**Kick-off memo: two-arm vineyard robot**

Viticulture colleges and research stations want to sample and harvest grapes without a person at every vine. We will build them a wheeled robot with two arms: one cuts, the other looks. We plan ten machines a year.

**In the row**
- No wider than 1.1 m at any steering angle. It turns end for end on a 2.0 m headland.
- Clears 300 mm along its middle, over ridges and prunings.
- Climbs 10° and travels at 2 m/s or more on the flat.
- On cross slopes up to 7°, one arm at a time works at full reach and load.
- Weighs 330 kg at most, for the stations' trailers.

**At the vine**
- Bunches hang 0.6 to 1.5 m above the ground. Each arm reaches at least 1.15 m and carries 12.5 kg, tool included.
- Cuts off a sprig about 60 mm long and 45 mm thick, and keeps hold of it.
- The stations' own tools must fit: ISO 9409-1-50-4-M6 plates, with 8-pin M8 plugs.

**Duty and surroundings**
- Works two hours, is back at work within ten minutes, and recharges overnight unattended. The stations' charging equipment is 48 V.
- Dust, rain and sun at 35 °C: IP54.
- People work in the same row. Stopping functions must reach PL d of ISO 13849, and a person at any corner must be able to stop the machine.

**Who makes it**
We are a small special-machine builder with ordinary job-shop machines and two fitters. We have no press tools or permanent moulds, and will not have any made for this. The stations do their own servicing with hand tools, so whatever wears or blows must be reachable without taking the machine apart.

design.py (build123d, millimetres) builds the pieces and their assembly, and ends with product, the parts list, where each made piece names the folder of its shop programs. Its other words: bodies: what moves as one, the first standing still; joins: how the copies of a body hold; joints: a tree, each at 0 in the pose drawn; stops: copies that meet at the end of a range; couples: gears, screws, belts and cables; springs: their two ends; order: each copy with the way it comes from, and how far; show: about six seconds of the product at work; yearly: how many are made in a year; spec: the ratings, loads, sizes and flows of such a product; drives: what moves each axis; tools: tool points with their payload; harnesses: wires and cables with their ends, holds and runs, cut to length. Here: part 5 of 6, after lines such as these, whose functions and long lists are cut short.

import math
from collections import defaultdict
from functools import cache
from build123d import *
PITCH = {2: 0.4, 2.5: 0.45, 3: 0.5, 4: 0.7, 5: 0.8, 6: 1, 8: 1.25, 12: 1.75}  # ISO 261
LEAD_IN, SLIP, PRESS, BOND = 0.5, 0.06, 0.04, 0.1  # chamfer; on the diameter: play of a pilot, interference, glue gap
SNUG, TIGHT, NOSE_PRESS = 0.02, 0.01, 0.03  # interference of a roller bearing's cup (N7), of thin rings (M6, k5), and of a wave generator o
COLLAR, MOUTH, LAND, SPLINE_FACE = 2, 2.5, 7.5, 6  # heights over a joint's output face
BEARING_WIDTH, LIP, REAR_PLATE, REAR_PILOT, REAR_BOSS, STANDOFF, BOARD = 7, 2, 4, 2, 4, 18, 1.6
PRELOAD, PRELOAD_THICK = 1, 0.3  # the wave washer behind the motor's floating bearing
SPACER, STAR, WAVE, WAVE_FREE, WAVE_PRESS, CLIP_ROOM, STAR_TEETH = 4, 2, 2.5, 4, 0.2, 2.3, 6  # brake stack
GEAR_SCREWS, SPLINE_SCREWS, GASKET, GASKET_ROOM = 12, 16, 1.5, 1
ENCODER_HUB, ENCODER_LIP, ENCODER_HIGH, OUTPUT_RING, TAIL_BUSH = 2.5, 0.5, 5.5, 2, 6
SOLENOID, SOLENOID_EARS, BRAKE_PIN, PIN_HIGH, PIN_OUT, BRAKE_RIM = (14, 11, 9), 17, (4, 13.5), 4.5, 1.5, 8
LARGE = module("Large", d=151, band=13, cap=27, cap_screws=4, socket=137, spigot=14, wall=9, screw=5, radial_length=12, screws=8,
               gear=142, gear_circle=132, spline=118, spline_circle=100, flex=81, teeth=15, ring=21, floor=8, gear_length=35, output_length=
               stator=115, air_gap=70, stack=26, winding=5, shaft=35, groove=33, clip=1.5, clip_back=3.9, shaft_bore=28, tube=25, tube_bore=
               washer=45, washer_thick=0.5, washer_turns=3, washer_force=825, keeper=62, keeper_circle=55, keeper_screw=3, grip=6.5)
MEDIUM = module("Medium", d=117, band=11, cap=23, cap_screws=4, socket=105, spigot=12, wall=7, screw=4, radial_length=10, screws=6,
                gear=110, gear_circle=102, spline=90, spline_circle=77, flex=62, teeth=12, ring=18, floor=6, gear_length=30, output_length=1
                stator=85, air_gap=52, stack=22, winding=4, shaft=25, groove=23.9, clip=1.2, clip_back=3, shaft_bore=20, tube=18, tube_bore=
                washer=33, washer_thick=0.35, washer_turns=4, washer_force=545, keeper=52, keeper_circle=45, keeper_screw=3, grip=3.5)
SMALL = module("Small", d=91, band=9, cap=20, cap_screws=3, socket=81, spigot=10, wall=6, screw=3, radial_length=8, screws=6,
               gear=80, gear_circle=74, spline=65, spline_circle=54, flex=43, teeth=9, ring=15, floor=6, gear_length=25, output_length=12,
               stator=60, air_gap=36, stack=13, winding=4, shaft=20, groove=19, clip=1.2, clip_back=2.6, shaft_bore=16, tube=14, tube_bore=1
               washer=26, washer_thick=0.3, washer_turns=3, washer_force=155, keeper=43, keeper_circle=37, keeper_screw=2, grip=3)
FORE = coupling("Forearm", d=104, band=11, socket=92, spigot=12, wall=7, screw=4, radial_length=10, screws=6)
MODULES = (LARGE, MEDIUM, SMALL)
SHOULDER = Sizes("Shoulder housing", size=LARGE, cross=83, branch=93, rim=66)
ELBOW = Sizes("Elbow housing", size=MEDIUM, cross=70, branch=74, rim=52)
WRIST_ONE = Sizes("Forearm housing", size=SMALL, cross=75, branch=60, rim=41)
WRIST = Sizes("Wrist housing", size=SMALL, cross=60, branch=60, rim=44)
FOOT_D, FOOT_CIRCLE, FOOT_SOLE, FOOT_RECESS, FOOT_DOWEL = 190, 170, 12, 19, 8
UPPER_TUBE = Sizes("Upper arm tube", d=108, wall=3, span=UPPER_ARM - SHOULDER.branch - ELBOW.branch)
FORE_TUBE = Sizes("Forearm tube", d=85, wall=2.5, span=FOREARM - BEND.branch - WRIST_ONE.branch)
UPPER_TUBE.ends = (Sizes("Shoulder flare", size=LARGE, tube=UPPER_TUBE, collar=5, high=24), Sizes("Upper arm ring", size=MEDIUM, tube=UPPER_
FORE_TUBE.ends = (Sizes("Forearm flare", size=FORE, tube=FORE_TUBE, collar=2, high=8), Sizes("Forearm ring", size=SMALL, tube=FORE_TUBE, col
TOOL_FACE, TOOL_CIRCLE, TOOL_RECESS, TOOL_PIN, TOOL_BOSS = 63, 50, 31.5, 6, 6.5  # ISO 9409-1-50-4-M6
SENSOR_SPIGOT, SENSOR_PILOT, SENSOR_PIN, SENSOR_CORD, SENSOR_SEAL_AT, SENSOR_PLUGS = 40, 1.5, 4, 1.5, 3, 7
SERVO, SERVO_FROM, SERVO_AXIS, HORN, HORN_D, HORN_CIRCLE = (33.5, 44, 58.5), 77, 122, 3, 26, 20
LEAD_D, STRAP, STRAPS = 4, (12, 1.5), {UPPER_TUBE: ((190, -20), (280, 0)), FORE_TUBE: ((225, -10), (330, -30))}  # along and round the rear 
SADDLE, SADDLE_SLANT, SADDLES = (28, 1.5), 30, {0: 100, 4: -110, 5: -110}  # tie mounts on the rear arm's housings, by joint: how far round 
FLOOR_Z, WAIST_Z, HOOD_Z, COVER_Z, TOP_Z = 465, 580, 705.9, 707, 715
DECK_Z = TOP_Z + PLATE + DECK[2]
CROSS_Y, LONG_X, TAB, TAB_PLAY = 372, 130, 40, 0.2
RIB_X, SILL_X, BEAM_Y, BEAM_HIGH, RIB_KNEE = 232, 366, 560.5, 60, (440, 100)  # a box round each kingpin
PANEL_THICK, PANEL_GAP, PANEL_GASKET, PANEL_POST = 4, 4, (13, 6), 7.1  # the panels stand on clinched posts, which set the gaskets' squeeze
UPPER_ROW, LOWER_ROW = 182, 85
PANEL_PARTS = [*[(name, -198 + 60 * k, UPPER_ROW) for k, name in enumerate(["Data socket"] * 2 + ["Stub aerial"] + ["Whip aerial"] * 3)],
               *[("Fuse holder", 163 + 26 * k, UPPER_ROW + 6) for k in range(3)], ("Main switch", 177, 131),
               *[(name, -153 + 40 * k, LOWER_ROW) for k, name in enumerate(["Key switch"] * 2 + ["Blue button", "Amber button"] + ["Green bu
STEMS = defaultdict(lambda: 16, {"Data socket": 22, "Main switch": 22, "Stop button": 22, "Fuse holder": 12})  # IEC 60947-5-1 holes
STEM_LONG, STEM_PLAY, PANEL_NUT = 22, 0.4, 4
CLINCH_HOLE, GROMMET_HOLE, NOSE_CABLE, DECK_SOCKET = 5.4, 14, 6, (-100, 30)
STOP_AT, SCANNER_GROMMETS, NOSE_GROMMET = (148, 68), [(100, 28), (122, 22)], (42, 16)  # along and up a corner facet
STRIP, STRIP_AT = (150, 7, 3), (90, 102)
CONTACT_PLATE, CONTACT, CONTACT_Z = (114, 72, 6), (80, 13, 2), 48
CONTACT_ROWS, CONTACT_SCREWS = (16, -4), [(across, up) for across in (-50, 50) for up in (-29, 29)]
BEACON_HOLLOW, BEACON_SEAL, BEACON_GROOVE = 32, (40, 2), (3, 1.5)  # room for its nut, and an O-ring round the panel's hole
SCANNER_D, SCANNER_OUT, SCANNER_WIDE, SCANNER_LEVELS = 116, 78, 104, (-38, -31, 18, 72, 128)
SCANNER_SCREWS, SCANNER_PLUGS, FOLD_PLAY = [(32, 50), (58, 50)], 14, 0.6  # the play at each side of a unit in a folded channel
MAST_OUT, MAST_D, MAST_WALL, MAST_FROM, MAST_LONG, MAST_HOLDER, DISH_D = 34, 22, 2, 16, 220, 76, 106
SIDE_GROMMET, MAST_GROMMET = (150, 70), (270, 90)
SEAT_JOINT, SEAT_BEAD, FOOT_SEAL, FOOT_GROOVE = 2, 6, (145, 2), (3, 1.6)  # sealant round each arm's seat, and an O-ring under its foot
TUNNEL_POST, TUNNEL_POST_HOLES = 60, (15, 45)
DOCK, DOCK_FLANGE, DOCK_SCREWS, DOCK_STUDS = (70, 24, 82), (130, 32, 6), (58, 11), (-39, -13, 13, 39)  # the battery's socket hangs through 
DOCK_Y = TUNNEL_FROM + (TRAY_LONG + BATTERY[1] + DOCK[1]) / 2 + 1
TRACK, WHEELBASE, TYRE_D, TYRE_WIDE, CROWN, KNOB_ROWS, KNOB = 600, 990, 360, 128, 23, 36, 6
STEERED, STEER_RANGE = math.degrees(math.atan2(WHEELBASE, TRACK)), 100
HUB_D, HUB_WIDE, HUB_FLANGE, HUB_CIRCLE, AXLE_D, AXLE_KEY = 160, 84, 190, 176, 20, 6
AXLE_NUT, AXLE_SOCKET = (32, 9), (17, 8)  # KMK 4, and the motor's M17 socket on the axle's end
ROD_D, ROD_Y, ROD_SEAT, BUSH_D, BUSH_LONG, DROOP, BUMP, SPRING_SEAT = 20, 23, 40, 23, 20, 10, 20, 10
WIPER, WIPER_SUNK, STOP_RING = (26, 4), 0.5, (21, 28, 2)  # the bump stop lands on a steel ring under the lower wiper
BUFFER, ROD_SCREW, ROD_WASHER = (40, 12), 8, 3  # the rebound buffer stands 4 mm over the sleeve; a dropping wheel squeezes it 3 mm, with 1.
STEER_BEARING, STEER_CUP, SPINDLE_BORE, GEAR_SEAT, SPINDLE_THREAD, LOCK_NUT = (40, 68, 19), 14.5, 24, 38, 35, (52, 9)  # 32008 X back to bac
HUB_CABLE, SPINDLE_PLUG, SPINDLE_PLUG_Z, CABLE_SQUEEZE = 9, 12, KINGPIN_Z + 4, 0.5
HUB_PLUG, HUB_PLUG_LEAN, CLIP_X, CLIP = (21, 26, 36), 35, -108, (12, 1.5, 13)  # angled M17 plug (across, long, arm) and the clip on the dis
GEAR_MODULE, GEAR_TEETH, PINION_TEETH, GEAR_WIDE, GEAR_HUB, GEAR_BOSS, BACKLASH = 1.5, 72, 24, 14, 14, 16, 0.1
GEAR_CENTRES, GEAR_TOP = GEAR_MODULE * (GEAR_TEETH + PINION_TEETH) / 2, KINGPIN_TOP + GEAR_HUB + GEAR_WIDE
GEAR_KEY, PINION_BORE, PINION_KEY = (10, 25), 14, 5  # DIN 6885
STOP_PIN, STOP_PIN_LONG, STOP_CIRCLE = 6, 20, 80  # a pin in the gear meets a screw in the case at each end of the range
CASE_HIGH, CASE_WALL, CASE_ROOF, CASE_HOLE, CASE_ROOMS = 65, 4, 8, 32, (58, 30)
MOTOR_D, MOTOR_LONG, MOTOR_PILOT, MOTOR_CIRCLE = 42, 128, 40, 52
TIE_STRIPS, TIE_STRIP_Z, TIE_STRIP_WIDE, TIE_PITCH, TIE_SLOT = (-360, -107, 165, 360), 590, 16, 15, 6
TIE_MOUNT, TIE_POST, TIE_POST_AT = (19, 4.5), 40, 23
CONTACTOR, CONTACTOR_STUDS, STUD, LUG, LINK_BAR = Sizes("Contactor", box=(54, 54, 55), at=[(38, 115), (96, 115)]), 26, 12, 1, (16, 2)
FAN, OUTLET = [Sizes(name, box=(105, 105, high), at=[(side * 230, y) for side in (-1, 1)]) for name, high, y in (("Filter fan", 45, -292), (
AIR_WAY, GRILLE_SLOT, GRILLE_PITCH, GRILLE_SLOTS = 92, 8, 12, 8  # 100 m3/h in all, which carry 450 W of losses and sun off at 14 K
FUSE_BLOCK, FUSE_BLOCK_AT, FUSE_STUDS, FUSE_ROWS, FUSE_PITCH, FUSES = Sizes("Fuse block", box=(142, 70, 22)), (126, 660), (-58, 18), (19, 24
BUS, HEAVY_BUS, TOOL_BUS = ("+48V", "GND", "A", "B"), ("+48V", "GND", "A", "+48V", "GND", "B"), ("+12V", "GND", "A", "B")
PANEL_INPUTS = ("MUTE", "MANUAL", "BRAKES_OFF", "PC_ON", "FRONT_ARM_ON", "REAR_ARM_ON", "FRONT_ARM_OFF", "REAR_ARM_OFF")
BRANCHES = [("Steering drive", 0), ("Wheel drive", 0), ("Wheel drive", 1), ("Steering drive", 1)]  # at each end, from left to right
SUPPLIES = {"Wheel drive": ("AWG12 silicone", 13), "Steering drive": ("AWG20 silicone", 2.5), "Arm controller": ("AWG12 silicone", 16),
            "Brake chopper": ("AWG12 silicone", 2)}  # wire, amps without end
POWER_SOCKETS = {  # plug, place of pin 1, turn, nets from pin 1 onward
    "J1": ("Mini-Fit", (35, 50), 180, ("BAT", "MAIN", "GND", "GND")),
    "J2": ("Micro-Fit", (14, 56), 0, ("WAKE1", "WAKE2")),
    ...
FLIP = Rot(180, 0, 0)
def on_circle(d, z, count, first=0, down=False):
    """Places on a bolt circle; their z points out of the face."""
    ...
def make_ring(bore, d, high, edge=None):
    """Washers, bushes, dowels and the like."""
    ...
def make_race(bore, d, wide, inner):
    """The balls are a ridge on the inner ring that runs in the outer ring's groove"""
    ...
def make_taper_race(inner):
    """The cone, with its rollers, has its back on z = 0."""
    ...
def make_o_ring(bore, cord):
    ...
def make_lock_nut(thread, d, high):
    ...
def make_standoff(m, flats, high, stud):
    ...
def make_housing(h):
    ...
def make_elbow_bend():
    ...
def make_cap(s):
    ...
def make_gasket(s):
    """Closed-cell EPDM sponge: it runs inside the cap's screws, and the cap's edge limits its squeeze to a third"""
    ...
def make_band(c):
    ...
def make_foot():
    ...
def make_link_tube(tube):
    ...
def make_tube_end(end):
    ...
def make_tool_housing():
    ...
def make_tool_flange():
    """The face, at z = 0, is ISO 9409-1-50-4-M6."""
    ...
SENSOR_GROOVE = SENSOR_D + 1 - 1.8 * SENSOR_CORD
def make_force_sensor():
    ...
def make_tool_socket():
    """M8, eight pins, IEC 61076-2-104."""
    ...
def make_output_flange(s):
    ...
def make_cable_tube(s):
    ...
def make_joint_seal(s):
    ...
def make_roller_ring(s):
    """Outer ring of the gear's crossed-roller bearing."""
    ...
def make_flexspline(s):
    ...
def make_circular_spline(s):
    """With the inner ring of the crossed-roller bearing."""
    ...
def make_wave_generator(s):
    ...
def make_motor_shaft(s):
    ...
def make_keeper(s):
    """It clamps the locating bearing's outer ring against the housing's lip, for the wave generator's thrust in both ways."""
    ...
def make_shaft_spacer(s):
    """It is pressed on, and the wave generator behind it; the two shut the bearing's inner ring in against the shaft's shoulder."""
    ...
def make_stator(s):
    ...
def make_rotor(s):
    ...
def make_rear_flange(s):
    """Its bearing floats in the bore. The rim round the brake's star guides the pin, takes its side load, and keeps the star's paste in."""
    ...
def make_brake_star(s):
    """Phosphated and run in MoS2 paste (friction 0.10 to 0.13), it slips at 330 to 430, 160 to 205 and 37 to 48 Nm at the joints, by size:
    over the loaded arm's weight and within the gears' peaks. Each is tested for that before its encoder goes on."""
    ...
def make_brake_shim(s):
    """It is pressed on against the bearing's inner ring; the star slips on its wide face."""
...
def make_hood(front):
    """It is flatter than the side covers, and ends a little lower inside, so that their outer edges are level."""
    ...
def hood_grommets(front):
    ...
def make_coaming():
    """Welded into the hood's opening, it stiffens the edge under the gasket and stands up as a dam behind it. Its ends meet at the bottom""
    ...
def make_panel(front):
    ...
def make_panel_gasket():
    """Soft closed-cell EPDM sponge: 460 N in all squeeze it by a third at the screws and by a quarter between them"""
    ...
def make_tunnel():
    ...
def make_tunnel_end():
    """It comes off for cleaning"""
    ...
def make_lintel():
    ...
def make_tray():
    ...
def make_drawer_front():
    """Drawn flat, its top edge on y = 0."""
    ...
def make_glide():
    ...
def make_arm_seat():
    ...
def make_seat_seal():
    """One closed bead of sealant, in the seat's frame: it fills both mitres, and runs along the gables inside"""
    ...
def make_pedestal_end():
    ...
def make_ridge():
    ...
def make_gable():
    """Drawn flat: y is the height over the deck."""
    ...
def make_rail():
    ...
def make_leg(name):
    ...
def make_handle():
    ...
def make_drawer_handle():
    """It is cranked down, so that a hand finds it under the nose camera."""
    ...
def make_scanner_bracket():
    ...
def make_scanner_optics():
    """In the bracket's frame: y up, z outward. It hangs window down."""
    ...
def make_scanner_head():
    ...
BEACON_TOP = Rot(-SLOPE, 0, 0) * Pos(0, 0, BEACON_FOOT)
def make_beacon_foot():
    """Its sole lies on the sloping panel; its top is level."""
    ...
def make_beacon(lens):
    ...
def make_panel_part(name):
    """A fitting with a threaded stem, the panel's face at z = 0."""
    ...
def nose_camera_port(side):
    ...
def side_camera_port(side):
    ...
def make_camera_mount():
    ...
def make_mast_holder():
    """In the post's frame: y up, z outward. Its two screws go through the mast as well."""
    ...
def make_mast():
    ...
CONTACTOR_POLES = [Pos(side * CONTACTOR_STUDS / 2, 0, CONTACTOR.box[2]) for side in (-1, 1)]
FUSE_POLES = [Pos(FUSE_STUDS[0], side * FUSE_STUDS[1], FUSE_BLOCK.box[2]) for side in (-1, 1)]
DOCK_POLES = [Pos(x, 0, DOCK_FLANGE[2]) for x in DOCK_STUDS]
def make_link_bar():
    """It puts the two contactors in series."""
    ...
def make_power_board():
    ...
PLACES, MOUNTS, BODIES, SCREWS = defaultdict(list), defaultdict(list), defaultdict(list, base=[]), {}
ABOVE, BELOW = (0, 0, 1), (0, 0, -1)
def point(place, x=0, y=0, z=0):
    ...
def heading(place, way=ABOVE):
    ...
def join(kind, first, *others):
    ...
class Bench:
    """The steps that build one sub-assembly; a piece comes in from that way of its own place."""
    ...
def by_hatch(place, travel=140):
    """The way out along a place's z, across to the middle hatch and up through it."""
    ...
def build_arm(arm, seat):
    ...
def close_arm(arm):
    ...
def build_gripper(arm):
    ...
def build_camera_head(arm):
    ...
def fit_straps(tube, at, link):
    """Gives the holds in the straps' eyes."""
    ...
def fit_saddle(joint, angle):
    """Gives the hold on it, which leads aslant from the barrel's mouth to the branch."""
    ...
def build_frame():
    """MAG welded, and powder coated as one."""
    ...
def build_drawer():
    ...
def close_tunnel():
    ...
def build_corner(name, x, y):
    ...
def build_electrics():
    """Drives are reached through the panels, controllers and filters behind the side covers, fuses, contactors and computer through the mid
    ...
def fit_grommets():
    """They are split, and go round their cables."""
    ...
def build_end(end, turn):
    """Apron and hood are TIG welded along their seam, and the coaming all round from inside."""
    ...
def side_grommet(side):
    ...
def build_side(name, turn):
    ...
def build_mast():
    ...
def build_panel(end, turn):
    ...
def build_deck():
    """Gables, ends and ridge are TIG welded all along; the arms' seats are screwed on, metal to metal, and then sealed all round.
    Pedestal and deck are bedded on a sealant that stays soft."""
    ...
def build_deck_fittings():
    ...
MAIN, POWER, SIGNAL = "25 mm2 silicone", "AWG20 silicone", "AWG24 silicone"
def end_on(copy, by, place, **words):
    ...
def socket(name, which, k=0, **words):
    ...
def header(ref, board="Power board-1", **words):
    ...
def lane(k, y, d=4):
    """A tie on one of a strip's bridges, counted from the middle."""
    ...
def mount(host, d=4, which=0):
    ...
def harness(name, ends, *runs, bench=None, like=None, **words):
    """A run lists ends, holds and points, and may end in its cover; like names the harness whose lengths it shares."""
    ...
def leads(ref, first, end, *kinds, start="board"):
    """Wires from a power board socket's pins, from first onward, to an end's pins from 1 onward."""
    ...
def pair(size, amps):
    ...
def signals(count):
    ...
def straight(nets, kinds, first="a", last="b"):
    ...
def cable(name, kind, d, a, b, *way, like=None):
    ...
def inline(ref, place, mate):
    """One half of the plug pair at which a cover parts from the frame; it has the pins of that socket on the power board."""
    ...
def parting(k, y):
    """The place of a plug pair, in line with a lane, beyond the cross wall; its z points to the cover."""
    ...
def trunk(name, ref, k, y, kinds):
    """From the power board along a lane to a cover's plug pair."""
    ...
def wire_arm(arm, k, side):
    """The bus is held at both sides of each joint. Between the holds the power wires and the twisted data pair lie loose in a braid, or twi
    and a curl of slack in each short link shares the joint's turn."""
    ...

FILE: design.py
def wire_gripper(arm):
    face, outlet = PLACES["Gripper neck"][0], arm.tool.socket_at * Pos(0, 0, 9)
    harness("gripper", {"a": end_on(arm.tool.socket, "M8 8", outlet), "b": end_on("Servo case-1", "lead", face * Pos(8, SERVO[1] / 2, SERVO_FROM + 5) * Rot(-90, 0, 0))},
            ["a", point(outlet, 35, 0, 50), point(face, 60, 20, 50), "b", "black braid"], wires=straight(TOOL_BUS, [*pair(SIGNAL, 1.5), *signals(2)]))


def wire_corner(k, name, x, y):
    leg, axis = LEG_PLACES[name], steering_axis(x, y)
    nets = ("U", "V", "W", "+5V", "0V", "SENSE_A", "SENSE_B", "SENSE_C", "BRAKE+", "BRAKE-")

    def loom(size, amps):
        return straight(nets, [*[(f"{size} silicone {colour}", amps) for colour in ("yellow", "green", "blue")], *pair(SIGNAL, 0.1), *signals(3), *pair(SIGNAL, 0.5)])

    post = {"tie": f"Tie post-{k + 1}", "at": [x * (TRACK / 2 - TIE_POST_AT + 7.5), y * WHEELBASE / 2, FLOOR_Z + CASE_HIGH + TIE_POST - 6], "along": ABOVE}
    outlet = PLACES["Hub plug"][k] * HUB_PLUG_ELBOW * Pos(0, 0, HUB_PLUG[2])
    clip = {"by": f"Cable clip-{k + 1}", "at": point(PLACES["Cable clip"][k] * CLIP_EYE), "along": heading(leg, (1, 0, 0))}
    grip = {"by": f"Spindle plug-{k + 1}", "at": point(leg, z=SPINDLE_PLUG_Z + SPINDLE_PLUG / 2), "along": ABOVE}
    wires, split = loom("AWG16", 11), {"at": [x * 95, y * 510, 550], "along": [1, 0, 0]}
    ends = {"a": end_on(f"Hub axle-{k + 1}", "M17 10", outlet, drawn=f"Hub plug-{k + 1}"),
            "bare": {"by": "strip", "at": point(leg, z=SPINDLE_PLUG_Z + SPINDLE_PLUG + 14), "along": ABOVE, "body": f"{name} fork"},  # loose cores take the steering's twist
            **{end: socket("Wheel drive", which, k, fitted_in_place=True) for end, which in (("b", "motor"), ("c", "sensors"))}}
    cores = [[net, str(pin), str(pin), kind.split()[-1] + (" 1.5 mm2" if pin <= 3 else " 0.25 mm2"), amps] for pin, (net, _, _, kind, amps) in enumerate(wires, 1)]
    way = [point(leg, -148, 52, 290), point(leg, -148, 12, 395), clip, point(leg, -62, 0, 405), point(leg, -30, 0, 395), grip]
    harness(f"{name} hub", ends, ["a", *way, "bare"], ["bare", point(leg, z=GEAR_TOP), post, [x * 220, y * 510, 610], split, "black braid"], [split, "b"], [split, "c"], like="hub",
            cables=[{"kind": "3x1.5+7x0.25 black PUR robot cable", "d": HUB_CABLE, "from": "a", "to": "bare", "cores": cores}],
            wires=[[net, f"bare.{pin}", f"b.{pin}" if pin <= 3 else f"c.{pin - 3}", *kind] for pin, (net, _, _, *kind) in enumerate(wires, 1)])
    gland = Pos(point(axis, GEAR_CENTRES, 0, FLOOR_Z + CASE_HIGH + 66)) * Rot(0, 0, -35 * x * y) * Rot(0, -90 * x, 0) * Pos(0, 0, MOTOR_D / 2)
    harness(f"{name} steering", {"a": end_on(f"Steering motor-{k + 1}", "lead", gland, pitch=1), "b": socket("Steering drive", "motor", k, keyed="by label")}, ["a", "b", "black braid"],
            like="steering", wires=loom("AWG20", 2.5))


def fuse_ways(side, upper, first, count):
    """Pairs of terminals, fused and return, in one of a block's two rows."""
    x = FUSE_ROWS[0] + FUSE_PITCH * (2 * first + count - FUSES / 2)
    return end_on(f"Fuse block-{1 + (side > 0)}", "ferrule", fuse_block_place(side) * Pos(x, side * (2 * upper - 1) * FUSE_ROWS[1], FUSE_BLOCK.box[2]), pitch=FUSE_PITCH)

def wire_supply():
    """From the battery's socket through contactors and fuses to the drives and the arms' controllers."""
    nuts = []

    def lug(name, k, pole, out):
        stud = PLACES[name][k] * pole
        nuts.append((stud * Pos(0, 0, LUG), 80 if name == "Contactor" else 140))
        return {"on": f"{name}-{k + 1}", "by": "ring M6", "at": point(stud), "out": out, "row": heading(stud)}

    back = [0, 1, 0]
    mains = {"left return": ("GND", 35, lug("Battery socket", 0, DOCK_POLES[0], [-1, 0, 0]), lug("Fuse block", 0, FUSE_POLES[0], back), [-105, 225, 520], [-100, 240, 640]),
             "left feed": ("BAT", 35, lug("Battery socket", 0, DOCK_POLES[1], [-0.6, -0.8, 0]), lug("Fuse block", 0, FUSE_POLES[1], [0, 0, -1]), [-95, 180, 490], [-115, 184, 570]),
             "contactor feed": ("BAT", 62, lug("Battery socket", 0, DOCK_POLES[2], [0, -1, 0]), lug("Contactor", 0, CONTACTOR_POLES[0], back)),
             "right feed": ("DRIVE", 62, lug("Contactor", 1, CONTACTOR_POLES[1], back), lug("Fuse block", 1, FUSE_POLES[0], [0, 0, -1]), [108, 184, 560]),
             "right return": ("GND", 62, lug("Battery socket", 0, DOCK_POLES[3], [1, 0, 0]), lug("Fuse block", 1, FUSE_POLES[1], back), [105, 225, 520], [100, 240, 640])}
    for name, (net, amps, a, b, *way) in mains.items():
        harness(name, {"a": a, "b": b}, ["a", *way, "b"], wires=[[net, "a.1", "b.1", *pair(MAIN, amps)[net == "GND"]]])
    for place, travel in nuts:
        ROBOT.fit("Nut M6", place, **by_hatch(place, travel))
    harness("wake loop", {"board": header("J2"), "pack": end_on("Battery socket-1", "lead", Pos(0, DOCK_Y + 8, FLOOR_Z + DOCK_FLANGE[2]))}, ["board", [8, 110, 545], "pack", "twisted"],
            wires=leads("J2", 1, "pack", *signals(2)))
    harness("board supply", {"board": header("J1"), "fuses": fuse_ways(-1, False, 1, 2)}, ["board", [10, 40, 580], [-55, 90, 630], "fuses", "ties"],
            wires=[[POWER_SOCKETS["J1"][3][pin - 1], f"board.{pin}", f"fuses.{n}", *kind] for n, (pin, kind) in enumerate(zip((1, 3, 2, 4), [*pair("AWG16 silicone", 8), *pair(POWER, 3)]), 1)])
    harness("precharge", {"board": header("J15", keyed="by length"), "fuses": fuse_ways(1, False, 4, 1)}, ["board", [75, 40, 600], "fuses"], wires=leads("J15", 1, "fuses", *pair(POWER, 1)))
    for k, (end, y) in enumerate((("front", -1), ("rear", 1))):
        ends, wires, fan = {}, [], lane(-y, 360 * y, 12 + k)
        for n, (unit, which) in enumerate([(unit, 2 * k + right) for unit, right in BRANCHES] + [("Brake chopper", 0)] * k):
            ends[f"drive {n}"] = socket(unit, "supply", which, keyed="by length")
            wires += [[net, f"fuses.{2 * n + pin}", f"drive {n}.{pin}", *kind] for pin, (net, kind) in enumerate(zip((f"{end.upper()}_DRIVE{n}", "GND"), pair(*SUPPLIES[unit])), 1)]
        way = [[25, 110, 675], [-10, 250, 630]] if k else [[35, 90, 635], lane(-y, -107, 12)]
        harness(f"{end} drive supply", {"fuses": fuse_ways(1, k, 0, len(ends)), **ends}, ["fuses", *way, fan, "ties"], *[[fan, branch] for branch in ends], wires=wires)
        way = [[-55, 60, 684], [40, 40, 670], [LONG_X, 40, 650]] if k else [[-75, 60, 636], [-LONG_X, 35, 645]]
        harness(f"{end} arm supply", {"a": fuse_ways(-1, k, 3, 1), "b": socket("Arm controller", "supply", k)}, ["a", *way, [y * 195, 40, 670], "b", "ties"],
                wires=straight((f"{end.upper()}_ARM", "GND"), pair(*SUPPLIES["Arm controller"])))


def wire_stops():
    """The safety relay's outputs."""
    fan, ends, nets, runs = lane(0, -107, 6), {}, [], []
    for k, (end, place) in enumerate(zip(ENDS, unit_places(CONTACTOR))):
        ends[f"coil {k}"] = end_on(f"Contactor-{k + 1}", "lead", place * Pos(0, 1 - CONTACTOR.box[0] / 2, 45) * Rot(90, 0, 0))
        ends[f"arm {k}"] = socket("Arm controller", "stops", k, keyed="by length")
        nets += [f"ENABLE{k + 1}", "GND", f"TEST{k + 1}", f"MIRROR{k + 1}", *[f"{end.upper()}_{line}" for line in ("RUN1", "RUN2", "GUARD1", "GUARD2")]]
        runs += [[fan, f"coil {k}", "twisted"], [fan, [(2 * k - 1) * LONG_X, -10, 635], f"arm {k}", "twisted"]]
    pins = [f"{end}.{pin}" for end in ends for pin in range(1, 5)]
    harness("stops", {"relay": socket("Safety relay", "out"), **ends}, ["relay", fan, "ties"], *runs,
            wires=[[net, f"relay.{n}", pin, *kind] for n, (net, pin, kind) in enumerate(zip(nets, pins, signals(16)), 1)])


def wire_base():
    """What lies between the units, before the covers go on."""
    wire_stops()
    fan = lane(-2, -107, 3)
    fans = {f"fan {k}": end_on(f"Filter fan-{k + 1}", "lead", place * Pos((1 - 2 * k) * AIR_WAY / 2, AIR_WAY / 2, FAN.box[2])) for k, place in enumerate(unit_places(FAN))}
    harness("fans", {"board": header("J5"), **fans}, ["board", fan, "ties"], *[[fan, [side * 60, -200, 600], [side * LONG_X, -230, 570], name, "twisted"] for side, name in zip((-1, 1), fans)],
            wires=[wire for k, name in enumerate(fans) for wire in leads("J5", 1 + 2 * k, name, *pair(SIGNAL, 0.2))])
    harness("converter", {"board": header("J7"), "unit": socket("Converter", "io")}, ["board", lane(-1, -107, 6), "unit", "ties"], wires=leads("J7", 1, "unit", *sorted(pair("AWG18 silicone", 5) * 2)[::-1]))
    harness("safety relay", {"board": header("J9"), "unit": socket("Safety relay", "io")}, ["board", [-50, -125, 570], "unit", "ties"], wires=leads("J9", 1, "unit", *pair(SIGNAL, 0.3), *signals(18)))
    harness("sensors", {"board": header("J10"), "radio": socket("Radio receiver", "supply", keyed="by length"), "imu": socket("Inertial sensor", "supply", keyed="by length")},
            ["board", [62, -115, 535], "radio", "twisted"], ["board", [50, -190, 535], "imu", "twisted"],
            wires=leads("J10", 1, "radio", *pair(SIGNAL, 0.1), *signals(4)) + leads("J10", 7, "imu", *pair(SIGNAL, 0.1), *signals(2)))
    harness("computer", {"board": header("J11"), "pc": socket("Computer", "supply", keyed="by length"), "router": socket("Router", "supply", keyed="by length")},
            ["board", lane(1, 165), "pc", "twisted"], ["board", "router"], wires=leads("J11", 1, "pc", *pair(POWER, 2), *signals(2)) + leads("J11", 5, "router", *pair(POWER, 0.4)))
    for k, (end, y, ref) in enumerate((("front", -1, "J3"), ("rear", 1, "J4"))):
        ends, fan = {f"drive {n}": socket(unit, "can", 2 * k + right, keyed="any will do") for n, (unit, right) in enumerate(BRANCHES)}, lane((2, -3)[k], 360 * y, 7)
        harness(f"{end} drives", {"board": header(ref), **ends}, ["board", lane(-2 * y, TIE_STRIPS[1 + k], 7), fan, "ties"], *[[fan, branch, "twisted"] for branch in ends],
                wires=[wire for n, branch in enumerate(ends) for wire in leads(ref, 1 + 4 * n, branch, *signals(2), *pair(SIGNAL, 0.1))])
        cable(f"{end} arm network", "Cat6", 4, socket("Arm controller", "net", k), socket("Router", f"net {1 + 5 * k}"), [y * 190, 215, 660], [y * LONG_X, 215, 620])
    cable("computer network", "Cat6", 4, socket("Computer", "net"), socket("Router", "net 4"))
    for k, (name, signs) in enumerate(CORNERS.items()):
        wire_corner(k, name, *signs)


def wire_side(k, name, turn):
    side = 2 * k - 1
    hole, camera = turn * side_grommet(side), PLACES["Side camera"][k]
    cable(f"{name} camera", "black USB cable", 4.4, socket("Computer", name), end_on(f"Side camera-{k + 1}", "USB-C", camera * side_camera_port(side)),
          [side * LONG_X, 280, 600], [side * 260, 200, 632], point(hole, z=-15), point(hole, z=15), [side * 395, 85, 715], like="side camera")


def wire_end(k, end, turn):
    """Stop buttons, light strips and scanner; the buttons' second terminals are linked."""
    y, ref = 2 * k - 1, f"J{12 + k}"
    nets, scanner, lamp = POWER_SOCKETS[ref][3], [*pair(SIGNAL, 0.3), *signals(4)], pair(SIGNAL, 0.1)
    holes = [turn * place for place in hood_grommets(False)]
    ports = [turn * END_POSTS[0] * Pos(side * SCANNER_PLUGS, SCANNER_LEVELS[-1], 48) * Rot(-90, 0, 0) for side in (-1, 1)]
    trunk(f"{end} cover", ref, -6, y, [*signals(4), *scanner, *lamp, *lamp])
    ends, runs, wires = {"plug": {**inline(ref, parting(-6, y), f"{end} cover trunk.plug"), "fitted_in_place": True}}, [], leads(ref, 5, "scanner", *scanner, start="plug")
    split = {"at": point(parting(-6, y), z=65), "along": [0, 1, 0]}
    runs.append(["plug", split, "ties"])
    for n, side in enumerate((-1, 1)):
        hold = mount(f"{end.title()} apron-1", which=n)
        ends[f"stop {n}"] = end_on(f"Stop button-{2 * k + n + 1}", "screw", turn * on_hip(side, *STOP_AT) * Pos(0, 0, -STEM_LONG) * FLIP, pitch=4)
        ends[f"lamp {n}"] = end_on(f"Light strip-{2 * k + n + 1}", "solder", turn * on_corner(side, *STRIP_AT) * FLIP, pitch=1.6)
        runs += [[split, point(turn, side * 60, 530, 570), point(turn, side * 120, 600, 545), hold, "ties"], [hold, f"stop {n}"], [hold, f"lamp {n}"]]
        wires += leads(ref, 12 + side * y, f"lamp {n}", *lamp, start="plug")
        wires += [[nets[2 * channel + n], f"plug.{2 * channel + n + 1}", f"stop {n}.{2 * channel + 1}", *signals(2)[channel]] for channel in (0, 1)]
        wires.append([f"{end.upper()}_LINK{n + 1}", f"stop 0.{2 * n + 2}", f"stop 1.{2 * n + 2}", *signals(2)[n]])
        if side < 0:
            ends["scanner"] = end_on(f"Scanner head-{k + 1}", "lead", ports[0], pitch=1)
            runs.append([hold, point(holes[0], z=-15), point(holes[0], z=35), "scanner", "black sleeve"])
    harness(f"{end} cover", ends, *runs, wires=wires)
    lanes = [lane(-5, 165), lane(-7, 360)] if k else [[20, 60, 590], lane(4, -107), lane(4, -360)]
    cable(f"{end} scanner network", "grey Cat6", 4.4, socket("Router", f"net {5 - 3 * k}", fitted_in_place=True), end_on(f"Scanner head-{k + 1}", "lead", ports[1]),
          *lanes, point(turn, -190, 545, 560), point(holes[1], z=-20), point(holes[1], z=35))


def wire_nose():
    turn, d = ENDS["front"], NOSE_CABLE
    plate = turn * on_nose(0, CONTACT_Z + sum(CONTACT_ROWS) / 2) * FLIP
    switch = next(on_slope(*spot) for name, *spot in PANEL_PARTS if name == "Main switch") * Pos(0, 0, PANEL_GAP + PANEL_THICK - STEM_LONG) * FLIP * Rot(0, 0, 90)
    ends = {"board": header("J8"), "plate": end_on("Contact plate-1", "screw", plate, pitch=12), "switch": end_on("Main switch-1", "spade 4.8", switch, pitch=14)}
    (live, back), fork = pair("AWG16 silicone", 8), lane(3, -107, 6)
    harness("charge contacts", ends, ["board", fork, lane(3, -360, 6), [15, -BEAM_Y, 550], "plate", "twisted"],
            [fork, lane(2, 165, 6), lane(-5, 360, 6), [-130, 470, 565], "switch", "twisted"],
            wires=[["DOCK", "plate.1", "switch.1", *live], ["CHARGE", "switch.2", "board.1", *live], ["GND", "plate.2", "board.2", *back]])
    for k, side in enumerate((-1, 1), 1):
        hole = turn * on_hip(-side, *NOSE_GROMMET)
        cable(f"nose camera {k}", "white USB cable", d, socket("Computer", f"nose {k}"), end_on("Nose camera-1", "USB-C", PLACES["Nose camera"][0] * nose_camera_port(side)),
              *[lane(4 * side + 1, y, d) for y in TIE_STRIPS[2::-1]], [side * 170, -540, 545], point(hole, z=-20), point(hole, z=12), [side * 235, -680, 580], [side * 245, -675, 460], [side * 195, -650, 385])


def backs(by, *names, **words):
    return [end_on(f"{name}-{k}", by, place * Pos(0, 0, -STEM_LONG) * FLIP, **words) for name in names for k, place in enumerate(PLACES[name], 1)]


PANEL_WIRES = [(f"{POWER} red", 3)] * 6 + signals(2) + [(f"{SIGNAL} red", 0.1)] + signals(9)


def wire_control_panel(bench):
    """It is soldered and tested on the bench, and joins the frame by one plug."""
    buttons = dict(zip(("RESET", *PANEL_INPUTS), backs("solder", "Blue button", "Key switch", "Amber button", "Green button", "Black button", pitch=5)))
    power = dict(zip(("fuse 1", "fuse 2", "fuse 3", "switch"), backs("solder", "Fuse holder", "Main switch", pitch=5)))
    fan, names = mount("Rear panel-1", 8), list(buttons)
    wires = [wire for k, name in enumerate(power) for wire in leads("J14", 1 + 2 * k, name, *PANEL_WIRES[2 * k:2 * k + 2], start="plug")]
    wires += [["AUX24", f"{before}.2" if before else "plug.9", f"{name}.2", *PANEL_WIRES[8]] for before, name in zip([None] + names, names)]
    wires += [wire for k, name in enumerate(names) for wire in leads("J14", 10 + k, name, PANEL_WIRES[9 + k], start="plug")]
    under = point(PLACES["Rear panel"][0], -100, (UPPER_ROW + LOWER_ROW) / 2 + 10, -25)
    harness("control panel", {"plug": inline("J14", parting(-4, 1), "control panel trunk.plug"), **buttons, **power}, ["plug", fan, "ties"], *[[fan, under, name] for name in (*buttons, *power)],
            bench=bench, wires=wires)


def wire_panels():
    sole = PLACES["Beacon foot"][0]
    harness("beacon", {"board": header("J6"), "lamp": end_on("Beacon-1", "lead", sole * BEACON_TOP * Pos(0, 0, -12) * FLIP)},
            ["board", lane(-5, -107, 3), lane(-5, -360, 3), point(sole, z=-25), "lamp", "twisted"], wires=leads("J6", 1, "lamp", *pair(SIGNAL, 0.2)))
    trunk("control panel", "J14", -4, 1, PANEL_WIRES)
    cable("panel network", "Cat6", 4, socket("Router", "net 3"), backs("RJ45", "Data socket")[0], lane(0, 165), lane(7, 360))
    cable("panel USB", "black USB cable", 4, socket("Computer", "panel"), backs("USB-A", "Data socket")[1], lane(5, 360))
    cable("radio aerial", "coax", 2.8, socket("Radio receiver", "aerial"), backs("SMA", "Stub aerial")[0], lane(6, -107, 3), lane(6, 165, 3), lane(4, 360, 3))
    for k, aerial in enumerate(backs("SMA", "Whip aerial")):
        cable(f"aerial {k + 1}", "coax", 2.8, socket("Router", f"aerial {3 - k}"), aerial, [-70 - 15 * k, 165, 570], lane(2 - k, 360, 3))
    hole, mast = on_side(*MAST_GROMMET), Pos(PLACES["Mast"][0].position)
    cable("satellite aerial", "coax", 2.8, socket("Router", "aerial 4"), end_on("Satellite aerial-1", "lead", mast * Pos(0, -30, MAST_LONG + 18) * FLIP), [20, 165, 570], [LONG_X, 250, 560],
          point(hole, z=-20), point(hole, z=10), {"tie": "Mast-1", "at": point(mast, 0, -MAST_D / 2 - 1.6, 135), "along": ABOVE})


def wire_deck_socket():
    x, y = DECK_SOCKET
    cable("deck socket", "black USB cable", 4, socket("Computer", "wrist"), end_on("Deck socket-1", "lead", Pos(x, y, DECK_Z - STEM_LONG) * FLIP), [-5, 255, 615], lane(-1, 165))


LEAD_LOOPS = {  # where the fitter lays the wrist camera's lead between its holds
    "J1": [[-225, 120, 735], [-140, 275, 735], [20, 245, 735], [100, 115, 750], [100, 25, 840], [90, 10, 930]],
    "J2": [[105, 55, 1100], [130, 140, 1090], [120, 215, 980], [40, 230, 920], [-30, 185, 1010], [-45, 140, 1160]],
    "J3": [[-30, 365, 1310], [15, 500, 1270], [-70, 570, 1260]],
    "J4": [[-350, 485, 985], [-370, 535, 860], [-485, 570, 845], [-535, 520, 955], [-525, 450, 1075]],
    "J5": [[-405, 310, 1185], [-345, 405, 1190], [-330, 490, 1120], [-345, 455, 1020], [-365, 345, 1025]],
    "J6": [[-405, 155, 995], [-410, 125, 870], [-470, 45, 805], [-525, -10, 890], [-535, 5, 1015]]}


def wire_camera(arm):
    """From the deck socket to the wrist camera. The lead is held on every link, so that each joint has a loop of its own,
    which winds round that joint's waist and is long enough for a whole turn each way."""
    shoulder, *wrists = [fit_saddle(arm.joints[k], angle) for k, angle in SADDLES.items()]
    holds = [shoulder, fit_straps(UPPER_TUBE, arm.upper, arm.links[2]), fit_straps(FORE_TUBE, arm.fore, arm.links[3]), *wrists, []]
    cable("wrist camera", "black active USB robot cable", LEAD_D, end_on("Deck socket-1", "lead", Pos(DECK_SOCKET[0] - 8, DECK_SOCKET[1], DECK_Z + 26) * Rot(0, -90, 0)),
          end_on("Stereo camera-1", "USB-C", PLACES["Stereo camera"][0] * STEREO_PORT), *[stop for loop, ends in zip(LEAD_LOOPS.values(), holds) for stop in loop + ends])


# ================================================================ the build
ROBOT = Bench("robot")
build_frame()
LEG_PLACES = {name: build_corner(name, *signs) for name, signs in CORNERS.items()}
build_electrics()
wire_supply()
wire_base()
close_tunnel()
join("glue", "Top frame-1", ROBOT.fit("Eave seal", Pos(0, 0, TOP_Z), in_place="wound"))
for name, turn in SIDES.items():
    build_side(name, turn)
for name, turn in ENDS.items():
    build_end(name, turn)
build_mast()
for k, (side, end) in enumerate(zip(SIDES.items(), ENDS.items())):
    wire_side(k, *side)
    wire_end(k, *end)
wire_nose()
for name, turn in ENDS.items():
    build_panel(name, turn)
wire_panels()
fit_grommets()
ARMS = {end: build_arm(end, seat) for end, seat in build_deck().items()}
for k, arm in enumerate(ARMS.values()):
    wire_arm(arm, k, 2 * k - 1)
    close_arm(arm)
build_gripper(ARMS["front"])
wire_gripper(ARMS["front"])
build_camera_head(ARMS["rear"])
wire_deck_socket()
build_deck_fittings()
wire_camera(ARMS["rear"])
build_drawer()


# ================================================================ the product
CAST, ALUMINIUM, HARD_ALUMINIUM, SHEET, PROFILE = [f"aluminium {grade}" for grade in ("A356", "6061-T6", "7075-T6", "5052-H32", "6063-T6")]
MILD, C45, STAINLESS, SPRING_STEEL, BRONZE, NYLON, EPDM, SPONGE = "mild steel S235", "steel C45", "stainless steel 304", "spring steel", "phosphor bronze", "PA12", "rubber EPDM", "foam"
GREY, BLUE, BLACK, RED, BRIGHT = "#7b7e85 paint", "#8fc0dc paint", "#1b1b1d paint", "#a02a1a paint", "aluminium"
STEEL, DARK_STEEL, RUBBER, BLACK_PLASTIC, WHITE_PLASTIC, ORANGE = "steel", "blackened steel", "black rubber", "#1c1c1e plastic", "#eeeae4 plastic", "#f0601c plastic"
GEARS = {s: f"strain wave reducer, high-torque hat type size {size}, 100:1, {mean} Nm mean, {peak} Nm peak, with crossed-roller bearing"
         for s, (size, mean, peak) in zip(MODULES, ((32, 281, 433), (25, 140, 204), (17, 51, 70)))}
MOTORS = {s: f"frameless servo motor {s.stator} mm, 48 V, {torque} Nm at {s.amps} A" for s, torque in zip(MODULES, (3.8, 1.85, 0.6))}
WASHERS = {s: f"nested wave spring {s.shaft}x{s.washer}, {s.washer_turns} turns of {s.washer_thick}, free {WAVE_FREE} mm, {s.washer_force} N at {WAVE} mm high" for s in MODULES}
PRELOADS = {s: f"bearing preload wave washer for a {s.bearing} mm bore, free 2 mm, {s.shaft} N at {PRELOAD} mm high" for s in MODULES}
BUSHES = {s: f"oil-filled sintered plain bush {s.tube}x{s.shaft_bore}x{TAIL_BUSH}" for s in MODULES}
BUS_GROMMETS = {s: f"split rubber strain relief grommet {s.grip}x{s.tube}x{BOARD}" for s in MODULES}
BRAKE, GRIPPER_SERVO = "brake solenoid 12 V 2 W with sprung locking pin", "bus servo 12 V 10.6 Nm at 4.4 A, with idler bearing and current limit"
HUB_MOTOR = "geared brushless hub motor 48 V 500 W with Hall sensors, parking brake and a sealed M17 socket in its axle"
STEERING_MOTOR = "servo gearmotor 48 V 100 W, planetary 25:1, with multi-turn absolute encoder and brake"
DAMPER = "hydraulic damper 22 mm, stroke 40, 1.2 N s/mm both ways, 1.8 kN at most, with sleeved eyes"
SCANNER, BEACON = "outdoor safety laser scanner, 275 degrees, 24 V 7 W", "LED beacon 24 V 3 W, amber"
STOP, CHARGER, RADIO = "emergency stop button 22 mm, two opening contacts", "docking charge contacts 60 V 15 A", "radio control with stop button and waist belt"


def made(folder, material, finish, **more):
    return {"folder": folder, "material": material, "finish": finish, **more}


def bought(what, finish=None, grams=None, **more):
    return {"bought": what, **{word: value for word, value in (("finish", finish), ("grams", grams)) if value}, **more}


def threads(places, d, length, male=False, pitch=None):
    return [{"male": male, "d": d, "pitch": pitch or PITCH[d], "from": point(place), "to": point(place, z=-length)} for place in places]


def spline_threads(s):
    return threads(on_circle(s.spline_circle, SPLINE_FACE, SPLINE_SCREWS, down=True), s.screw, 10)


def stem_thread(name):
    return threads([Location()], STEMS[name], STEM_LONG, male=True, pitch=1)


def stud_threads(poles):
    return threads([pole * Pos(0, 0, STUD) for pole in poles], 6, STUD, male=True)


def wheels_turned(degrees):
    return {f"{name} wheel": x * degrees for name, (x, _) in CORNERS.items()}


def arm_moved(arm, *degrees):
    return {f"{arm} J{k + 1}": angle for k, angle in enumerate(degrees)}


STRAIGHT_AHEAD = {f"{name} steering": -x * y * STEERED for name, (x, y) in CORNERS.items()}

if __name__ == "__main__":
    assembly = Compound(children=[
        *[place * make_housing(SHOULDER) for place in PLACES["Shoulder housing"]],  # Shoulder housing
        *[place * make_housing(ELBOW) for place in PLACES["Elbow housing"]],  # Elbow housing
        *[place * make_housing(WRIST_ONE) for place in PLACES["Forearm housing"]],  # Forearm housing
        *[place * make_housing(WRIST) for place in PLACES["Wrist housing"]],  # Wrist housing
        *[place * make_elbow_bend() for place in PLACES["Elbow bend"]],  # Elbow bend
        *[place * make_foot() for place in PLACES["Foot"]],  # Foot
        *[place * make_link_tube(UPPER_TUBE) for place in PLACES["Upper arm tube"]],  # Upper arm tube
        *[place * make_link_tube(FORE_TUBE) for place in PLACES["Forearm tube"]],  # Forearm tube
        *[place * make_tube_end(UPPER_TUBE.ends[0]) for place in PLACES["Shoulder flare"]],  # Shoulder flare
        *[place * make_tube_end(UPPER_TUBE.ends[1]) for place in PLACES["Upper arm ring"]],  # Upper arm ring
        *[place * make_tube_end(FORE_TUBE.ends[0]) for place in PLACES["Forearm flare"]],  # Forearm flare
        *[place * make_tube_end(FORE_TUBE.ends[1]) for place in PLACES["Forearm ring"]],  # Forearm ring
        *[place * make_tool_housing() for place in PLACES["Tool housing"]],  # Tool housing
        *[place * make_tool_flange() for place in PLACES["Tool flange"]],  # Tool flange
        *[place * make_band(FORE) for place in PLACES["Forearm band"]],  # Forearm band
        *[place * make_cap(LARGE) for place in PLACES["Large cap"]],  # Large cap
        *[place * make_band(LARGE) for place in PLACES["Large band"]],  # Large band
        *[place * make_output_flange(LARGE) for place in PLACES["Large output flange"]],  # Large output flange
        *[place * make_cable_tube(LARGE) for place in PLACES["Large cable tube"]],  # Large cable tube
        *[place * make_motor_shaft(LARGE) for place in PLACES["Large motor shaft"]],  # Large motor shaft
        *[place * make_keeper(LARGE) for place in PLACES["Large keeper"]],  # Large keeper
        *[place * make_shaft_spacer(LARGE) for place in PLACES["Large shaft spacer"]],  # Large shaft spacer
        *[place * make_bus_grommet(LARGE) for place in PLACES["Large bus grommet"]],  # Large bus grommet
        *[place * make_rear_flange(LARGE) for place in PLACES["Large rear flange"]],  # Large rear flange
        *[place * make_brake_star(LARGE) for place in PLACES["Large brake star"]],  # Large brake star
        *[place * make_drive_board(LARGE) for place in PLACES["Large drive board"]],  # Large drive board
        *[place * make_roller_ring(LARGE) for place in PLACES["Large roller ring"]],  # Large roller ring
        *[place * make_flexspline(LARGE) for place in PLACES["Large flexspline"]],  # Large flexspline
        *[place * make_circular_spline(LARGE) for place in PLACES["Large circular spline"]],  # Large circular spline
        *[place * make_wave_generator(LARGE) for place in PLACES["Large wave generator"]],  # Large wave generator
        *[place * make_stator(LARGE) for place in PLACES["Large stator"]],  # Large stator
        *[place * make_rotor(LARGE) for place in PLACES["Large rotor"]],  # Large rotor
        *[place * make_race(LARGE.shaft, LARGE.bearing, BEARING_WIDTH, True) for place in PLACES["Large inner race"]],  # Large inner race
        *[place * make_race(LARGE.shaft, LARGE.bearing, BEARING_WIDTH, False) for place in PLACES["Large outer race"]],  # Large outer race
        *[place * make_joint_seal(LARGE) for place in PLACES["Large seal"]],  # Large seal
        *[place * make_ring(LARGE.tube, LARGE.shaft_bore + NOSE_PRESS, TAIL_BUSH, 0.3) for place in PLACES["Large tail bush"]],  # Large tail bush
        *[place * make_brake_shim(LARGE) for place in PLACES["Large brake shim"]],  # Large brake shim
        *[place * make_gasket(LARGE) for place in PLACES["Large gasket"]],  # Large gasket
        *[place * make_wave_washer(LARGE) for place in PLACES["Large wave washer"]],  # Large wave washer
        *[place * make_preload_washer(LARGE) for place in PLACES["Large preload washer"]],  # Large preload washer
        *[place * make_circlip(LARGE) for place in PLACES["Large circlip"]],  # Large circlip
        *[place * make_motor_encoder(LARGE) for place in PLACES["Large motor encoder"]],  # Large motor encoder
        *[place * make_ring(LARGE.tail, LARGE.output_ring, OUTPUT_RING) for place in PLACES["Large output encoder"]],  # Large output encoder
        *[place * make_cap(MEDIUM) for place in PLACES["Medium cap"]],  # Medium cap
        *[place * make_band(MEDIUM) for place in PLACES["Medium band"]],  # Medium band
        *[place * make_output_flange(MEDIUM) for place in PLACES["Medium output flange"]],  # Medium output flange
        *[place * make_cable_tube(MEDIUM) for place in PLACES["Medium cable tube"]],  # Medium cable tube
        *[place * make_motor_shaft(MEDIUM) for place in PLACES["Medium motor shaft"]],  # Medium motor shaft
        *[place * make_keeper(MEDIUM) for place in PLACES["Medium keeper"]],  # Medium keeper
        *[place * make_shaft_spacer(MEDIUM) for place in PLACES["Medium shaft spacer"]],  # Medium shaft spacer
        *[place * make_bus_grommet(MEDIUM) for place in PLACES["Medium bus grommet"]],  # Medium bus grommet
        *[place * make_rear_flange(MEDIUM) for place in PLACES["Medium rear flange"]],  # Medium rear flange
        *[place * make_brake_star(MEDIUM) for place in PLACES["Medium brake star"]],  # Medium brake star
        *[place * make_drive_board(MEDIUM) for place in PLACES["Medium drive board"]],  # Medium drive board
        *[place * make_roller_ring(MEDIUM) for place in PLACES["Medium roller ring"]],  # Medium roller ring
        *[place * make_flexspline(MEDIUM) for place in PLACES["Medium flexspline"]],  # Medium flexspline
        *[place * make_circular_spline(MEDIUM) for place in PLACES["Medium circular spline"]],  # Medium circular spline
        *[place * make_wave_generator(MEDIUM) for place in PLACES["Medium wave generator"]],  # Medium wave generator
        *[place * make_stator(MEDIUM) for place in PLACES["Medium stator"]],  # Medium stator
        *[place * make_rotor(MEDIUM) for place in PLACES["Medium rotor"]],  # Medium rotor
        *[place * make_race(MEDIUM.shaft, MEDIUM.bearing, BEARING_WIDTH, True) for place in PLACES["Medium inner race"]],  # Medium inner race
        *[place * make_race(MEDIUM.shaft, MEDIUM.bearing, BEARING_WIDTH, False) for place in PLACES["Medium outer race"]],  # Medium outer race
        *[place * make_joint_seal(MEDIUM) for place in PLACES["Medium seal"]],  # Medium seal
        *[place * make_ring(MEDIUM.tube, MEDIUM.shaft_bore + NOSE_PRESS, TAIL_BUSH, 0.3) for place in PLACES["Medium tail bush"]],  # Medium tail bush
        *[place * make_brake_shim(MEDIUM) for place in PLACES["Medium brake shim"]],  # Medium brake shim
        *[place * make_gasket(MEDIUM) for place in PLACES["Medium gasket"]],  # Medium gasket
        *[place * make_wave_washer(MEDIUM) for place in PLACES["Medium wave washer"]],  # Medium wave washer
        *[place * make_preload_washer(MEDIUM) for place in PLACES["Medium preload washer"]],  # Medium preload washer
        *[place * make_circlip(MEDIUM) for place in PLACES["Medium circlip"]],  # Medium circlip
        *[place * make_motor_encoder(MEDIUM) for place in PLACES["Medium motor encoder"]],  # Medium motor encoder
        *[place * make_ring(MEDIUM.tail, MEDIUM.output_ring, OUTPUT_RING) for place in PLACES["Medium output encoder"]],  # Medium output encoder
        *[place * make_cap(SMALL) for place in PLACES["Small cap"]],  # Small cap
        *[place * make_band(SMALL) for place in PLACES["Small band"]],  # Small band
        *[place * make_output_flange(SMALL) for place in PLACES["Small output flange"]],  # Small output flange
        *[place * make_cable_tube(SMALL) for place in PLACES["Small cable tube"]],  # Small cable tube
        *[place * make_motor_shaft(SMALL) for place in PLACES["Small motor shaft"]],  # Small motor shaft
        *[place * make_keeper(SMALL) for place in PLACES["Small keeper"]],  # Small keeper
        *[place * make_shaft_spacer(SMALL) for place in PLACES["Small shaft spacer"]],  # Small shaft spacer
        *[place * make_bus_grommet(SMALL) for place in PLACES["Small bus grommet"]],  # Small bus grommet
        *[place * make_rear_flange(SMALL) for place in PLACES["Small rear flange"]],  # Small rear flange
        *[place * make_brake_star(SMALL) for place in PLACES["Small brake star"]],  # Small brake star
        *[place * make_drive_board(SMALL) for place in PLACES["Small drive board"]],  # Small drive board
        *[place * make_roller_ring(SMALL) for place in PLACES["Small roller ring"]],  # Small roller ring
        *[place * make_flexspline(SMALL) for place in PLACES["Small flexspline"]],  # Small flexspline
        *[place * make_circular_spline(SMALL) for place in PLACES["Small circular spline"]],  # Small circular spline
        *[place * make_wave_generator(SMALL) for place in PLACES["Small wave generator"]],  # Small wave generator
        *[place * make_stator(SMALL) for place in PLACES["Small stator"]],  # Small stator
        *[place * make_rotor(SMALL) for place in PLACES["Small rotor"]],  # Small rotor
        *[place * make_race(SMALL.shaft, SMALL.bearing, BEARING_WIDTH, True) for place in PLACES["Small inner race"]],  # Small inner race
        *[place * make_race(SMALL.shaft, SMALL.bearing, BEARING_WIDTH, False) for place in PLACES["Small outer race"]],  # Small outer race
        *[place * make_joint_seal(SMALL) for place in PLACES["Small seal"]],  # Small seal

        *[place * make_ring(SMALL.tube, SMALL.shaft_bore + NOSE_PRESS, TAIL_BUSH, 0.3) for place in PLACES["Small tail bush"]],  # Small tail bush
        *[place * make_brake_shim(SMALL) for place in PLACES["Small brake shim"]],  # Small brake shim
        *[place * make_gasket(SMALL) for place in PLACES["Small gasket"]],  # Small gasket
        *[place * make_wave_washer(SMALL) for place in PLACES["Small wave washer"]],  # Small wave washer
        *[place * make_preload_washer(SMALL) for place in PLACES["Small preload washer"]],  # Small preload washer
        *[place * make_circlip(SMALL) for place in PLACES["Small circlip"]],  # Small circlip
        *[place * make_motor_encoder(SMALL) for place in PLACES["Small motor encoder"]],  # Small motor encoder
        *[place * make_ring(SMALL.tail, SMALL.output_ring, OUTPUT_RING) for place in PLACES["Small output encoder"]],  # Small output encoder
        *[place * make_solenoid() for place in PLACES["Brake solenoid"]],  # Brake solenoid
        *[place * make_ring(0, *BRAKE_PIN, LEAD_IN) for place in PLACES["Brake pin"]],  # Brake pin
        *[place * make_standoff(3, 5, STANDOFF, 10) for place in PLACES["Standoff"]],  # Standoff
        *[place * make_bus_post() for place in PLACES["Bus post"]],  # Bus post
        *[place * make_force_sensor() for place in PLACES["Force sensor"]],  # Force sensor
        *[place * make_o_ring(SENSOR_GROOVE, SENSOR_CORD) for place in PLACES["Sensor seal"]],  # Sensor seal
        *[place * make_tool_socket() for place in PLACES["Tool socket"]],  # Tool socket
        *[place * make_ring(0, FOOT_DOWEL, 20, 0.8) for place in PLACES["Foot dowel"]],  # Foot dowel
        *[place * make_ring(0, TOOL_PIN, 16, 0.6) for place in PLACES["Tool dowel"]],  # Tool dowel
        *[place * make_gripper_neck() for place in PLACES["Gripper neck"]],  # Gripper neck
        *[place * make_fixed_cup() for place in PLACES["Fixed cup"]],  # Fixed cup
        *[place * make_moving_cup() for place in PLACES["Moving cup"]],  # Moving cup
        *[place * make_blade() for place in PLACES["Blade"]],  # Blade
        *[place * make_anvil() for place in PLACES["Anvil"]],  # Anvil
        *[place * make_camera_wedge() for place in PLACES["Camera wedge"]],  # Camera wedge
        *[place * make_servo_case() for place in PLACES["Servo case"]],  # Servo case
        *[place * make_servo_horn() for place in PLACES["Servo horn"]],  # Servo horn
        *[place * make_stereo_camera() for place in PLACES["Stereo camera"]],  # Stereo camera
        *[place * make_floor() for place in PLACES["Floor"]],  # Floor
        *[place * make_cross_wall() for place in PLACES["Cross wall"]],  # Cross wall
        *[place * make_long_wall() for place in PLACES["Long wall"]],  # Long wall
        *[place * make_top_frame() for place in PLACES["Top frame"]],  # Top frame
        *[place * make_post() for place in PLACES["Post"]],  # Post
        *[place * make_post(TUNNEL_POST, TUNNEL_POST_HOLES) for place in PLACES["Tunnel post"]],  # Tunnel post
        *[place * make_rib(True) for place in PLACES["Rib"]],  # Rib
        *[place * make_rib(False) for place in PLACES["Sill"]],  # Sill
        *[place * make_beam() for place in PLACES["Beam"]],  # Beam
        *[place * make_lintel() for place in PLACES["Lintel"]],  # Lintel
        *[place * make_tunnel() for place in PLACES["Tunnel"]],  # Tunnel
        *[place * make_tunnel_end() for place in PLACES["Tunnel end"]],  # Tunnel end
        *[place * make_tray() for place in PLACES["Battery tray"]],  # Battery tray
        *[place * make_drawer_front() for place in PLACES["Drawer front"]],  # Drawer front
        *[place * make_glide() for place in PLACES["Glide"]],  # Glide
        *[place * make_deck() for place in PLACES["Deck"]],  # Deck
        *[place * make_deck_end(True) for place in PLACES["Front deck end"]],  # Front deck end
        *[place * make_deck_end(False) for place in PLACES["Rear deck end"]],  # Rear deck end
        *[place * make_hatch(-1) for place in PLACES["Left hatch"]],  # Left hatch
        *[place * make_hatch(1) for place in PLACES["Right hatch"]],  # Right hatch
        *[place * make_hatch(0) for place in PLACES["Middle hatch"]],  # Middle hatch
        *[place * make_hatch_gasket(1) for place in PLACES["Side hatch gasket"]],  # Side hatch gasket
        *[place * make_hatch_gasket(0) for place in PLACES["Middle hatch gasket"]],  # Middle hatch gasket
        *[place * make_side_cover(-1) for place in PLACES["Left cover"]],  # Left cover
        *[place * make_side_cover(1) for place in PLACES["Right cover"]],  # Right cover
        *[place * make_nose_band(True) for place in PLACES["Front apron"]],  # Front apron
        *[place * make_hood(True) for place in PLACES["Front hood"]],  # Front hood
        *[place * make_panel(True) for place in PLACES["Front panel"]],  # Front panel
        *[place * make_nose_band(False) for place in PLACES["Rear apron"]],  # Rear apron
        *[place * make_hood(False) for place in PLACES["Rear hood"]],  # Rear hood
        *[place * make_panel(False) for place in PLACES["Rear panel"]],  # Rear panel
        *[place * make_panel_gasket() for place in PLACES["Panel gasket"]],  # Panel gasket
        *[place * make_coaming() for place in PLACES["Coaming"]],  # Coaming
        *[place * make_arm_seat() for place in PLACES["Arm seat"]],  # Arm seat
        *[place * make_seat_seal() for place in PLACES["Seat seal"]],  # Seat seal
        *[place * make_o_ring(*FOOT_SEAL) for place in PLACES["Foot seal"]],  # Foot seal
        *[place * make_pedestal_end() for place in PLACES["Pedestal end"]],  # Pedestal end
        *[place * make_ridge() for place in PLACES["Ridge"]],  # Ridge
        *[place * make_gable() for place in PLACES["Gable"]],  # Gable
        *[place * make_rail() for place in PLACES["Rail"]],  # Rail
        *[place * make_leg("Long leg") for place in PLACES["Long leg"]],  # Long leg
        *[place * make_leg("Short leg") for place in PLACES["Short leg"]],  # Short leg
        *[place * make_kingpin_housing() for place in PLACES["Kingpin housing"]],  # Kingpin housing
        *[place * make_centring_ring() for place in PLACES["Centring ring"]],  # Centring ring
        *[place * make_spindle() for place in PLACES["Spindle"]],  # Spindle
        *[place * make_steering_gear() for place in PLACES["Steering gear"]],  # Steering gear
        *[place * make_spur_gear(PINION_TEETH, PINION_BORE, PINION_KEY) for place in PLACES["Pinion"]],  # Pinion
        *[place * make_gear_case() for place in PLACES["Gear case"]],  # Gear case
        *[place * make_steering_disc() for place in PLACES["Steering disc"]],  # Steering disc
        *[place * make_cheek() for place in PLACES["Cheek"]],  # Cheek
        *[place * make_guide_block() for place in PLACES["Guide block"]],  # Guide block
        *[place * make_guide_sleeve() for place in PLACES["Guide sleeve"]],  # Guide sleeve
        *[place * make_wheel_carrier() for place in PLACES["Wheel carrier"]],  # Wheel carrier
        *[place * make_guide_rod() for place in PLACES["Guide rod"]],  # Guide rod
        *[place * make_spring_seat() for place in PLACES["Spring seat"]],  # Spring seat
        *[place * make_spring() for place in PLACES["Spring"]],  # Spring
        *[place * make_bump_stop() for place in PLACES["Bump stop"]],  # Bump stop
        *[place * make_damper(False) for place in PLACES["Damper"]],  # Damper
        *[place * make_damper(True) for place in PLACES["Damper rod"]],  # Damper rod
        *[place * make_stop_ring() for place in PLACES["Stop ring"]],  # Stop ring
        *[place * make_rebound_buffer() for place in PLACES["Rebound buffer"]],  # Rebound buffer
        *[place * make_rim_half() for place in PLACES["Rim half"]],  # Rim half
        *[place * make_hub_cap() for place in PLACES["Hub cap"]],  # Hub cap
        *[place * make_scanner_bracket() for place in PLACES["Scanner bracket"]],  # Scanner bracket
        *[place * make_beacon_foot() for place in PLACES["Beacon foot"]],  # Beacon foot
        *[place * make_o_ring(*BEACON_SEAL) for place in PLACES["Beacon seal"]],  # Beacon seal
        *[place * make_camera_mount() for place in PLACES["Camera mount"]],  # Camera mount
        *[place * make_mast_holder() for place in PLACES["Mast holder"]],  # Mast holder
        *[place * make_mast() for place in PLACES["Mast"]],  # Mast
        *[place * make_power_board() for place in PLACES["Power board"]],  # Power board
        *[place * make_link_bar() for place in PLACES["Link bar"]],  # Link bar
        *[place * make_tyre() for place in PLACES["Tyre"]],  # Tyre
        *[place * make_hub_axle() for place in PLACES["Hub axle"]],  # Hub axle
        *[place * make_hub_shell() for place in PLACES["Hub shell"]],  # Hub shell
        *[place * make_lock_nut(AXLE_D, *AXLE_NUT) for place in PLACES["Axle nut"]],  # Axle nut
        *[place * make_hub_plug() for place in PLACES["Hub plug"]],  # Hub plug
        *[place * make_cable_clip() for place in PLACES["Cable clip"]],  # Cable clip
        *[place * make_steering_motor() for place in PLACES["Steering motor"]],  # Steering motor
        *[place * make_steering_shaft() for place in PLACES["Steering motor shaft"]],  # Steering motor shaft
        *[place * make_taper_race(True) for place in PLACES["Steering inner race"]],  # Steering inner race
        *[place * make_taper_race(False) for place in PLACES["Steering outer race"]],  # Steering outer race
        *[place * make_kingpin_seal() for place in PLACES["Kingpin seal"]],  # Kingpin seal
        *[place * make_ring(HUB_CABLE - CABLE_SQUEEZE, SPINDLE_BORE + 2, SPINDLE_PLUG, 1.5) for place in PLACES["Spindle plug"]],  # Spindle plug
        *[place * make_lock_nut(SPINDLE_THREAD, *LOCK_NUT) for place in PLACES["Lock nut"]],  # Lock nut
        *[place * make_gear_key() for place in PLACES["Gear key"]],  # Gear key
        *[place * make_ring(0, STOP_PIN, STOP_PIN_LONG, 0.6) for place in PLACES["Stop pin"]],  # Stop pin
        *[place * make_ring(5.3, 20, 1.5) for place in PLACES["Pinion washer"]],  # Pinion washer
        *[place * make_ring(ROD_SCREW + 0.4, BUFFER[0], ROD_WASHER) for place in PLACES["Rod washer"]],  # Rod washer
        *[place * make_ring(8.4, 24, 2) for place in PLACES["Leg washer"]],  # Leg washer
        *[place * make_ring(6.4, 18, 1.6) for place in PLACES["Rail washer"]],  # Rail washer
        *[place * make_ring(ROD_D, BUSH_D + PRESS, BUSH_LONG, 0.3) for place in PLACES["Guide bush"]],  # Guide bush
        *[place * make_ring(ROD_D - 0.2, WIPER[0] + 0.2, WIPER[1], 0.5) for place in PLACES["Rod wiper"]],  # Rod wiper
        *[place * make_handle() for place in PLACES["Deck handle"]],  # Deck handle
        *[place * make_drawer_handle() for place in PLACES["Drawer handle"]],  # Drawer handle
        *[place * make_scanner_optics() for place in PLACES["Scanner optics"]],  # Scanner optics
        *[place * make_scanner_head() for place in PLACES["Scanner head"]],  # Scanner head
        *[place * make_beacon(False) for place in PLACES["Beacon"]],  # Beacon
        *[place * make_beacon(True) for place in PLACES["Beacon lens"]],  # Beacon lens
        *[place * make_panel_part("Deck socket") for place in PLACES["Deck socket"]],  # Deck socket
        *[place * make_panel_part("Data socket") for place in PLACES["Data socket"]],  # Data socket
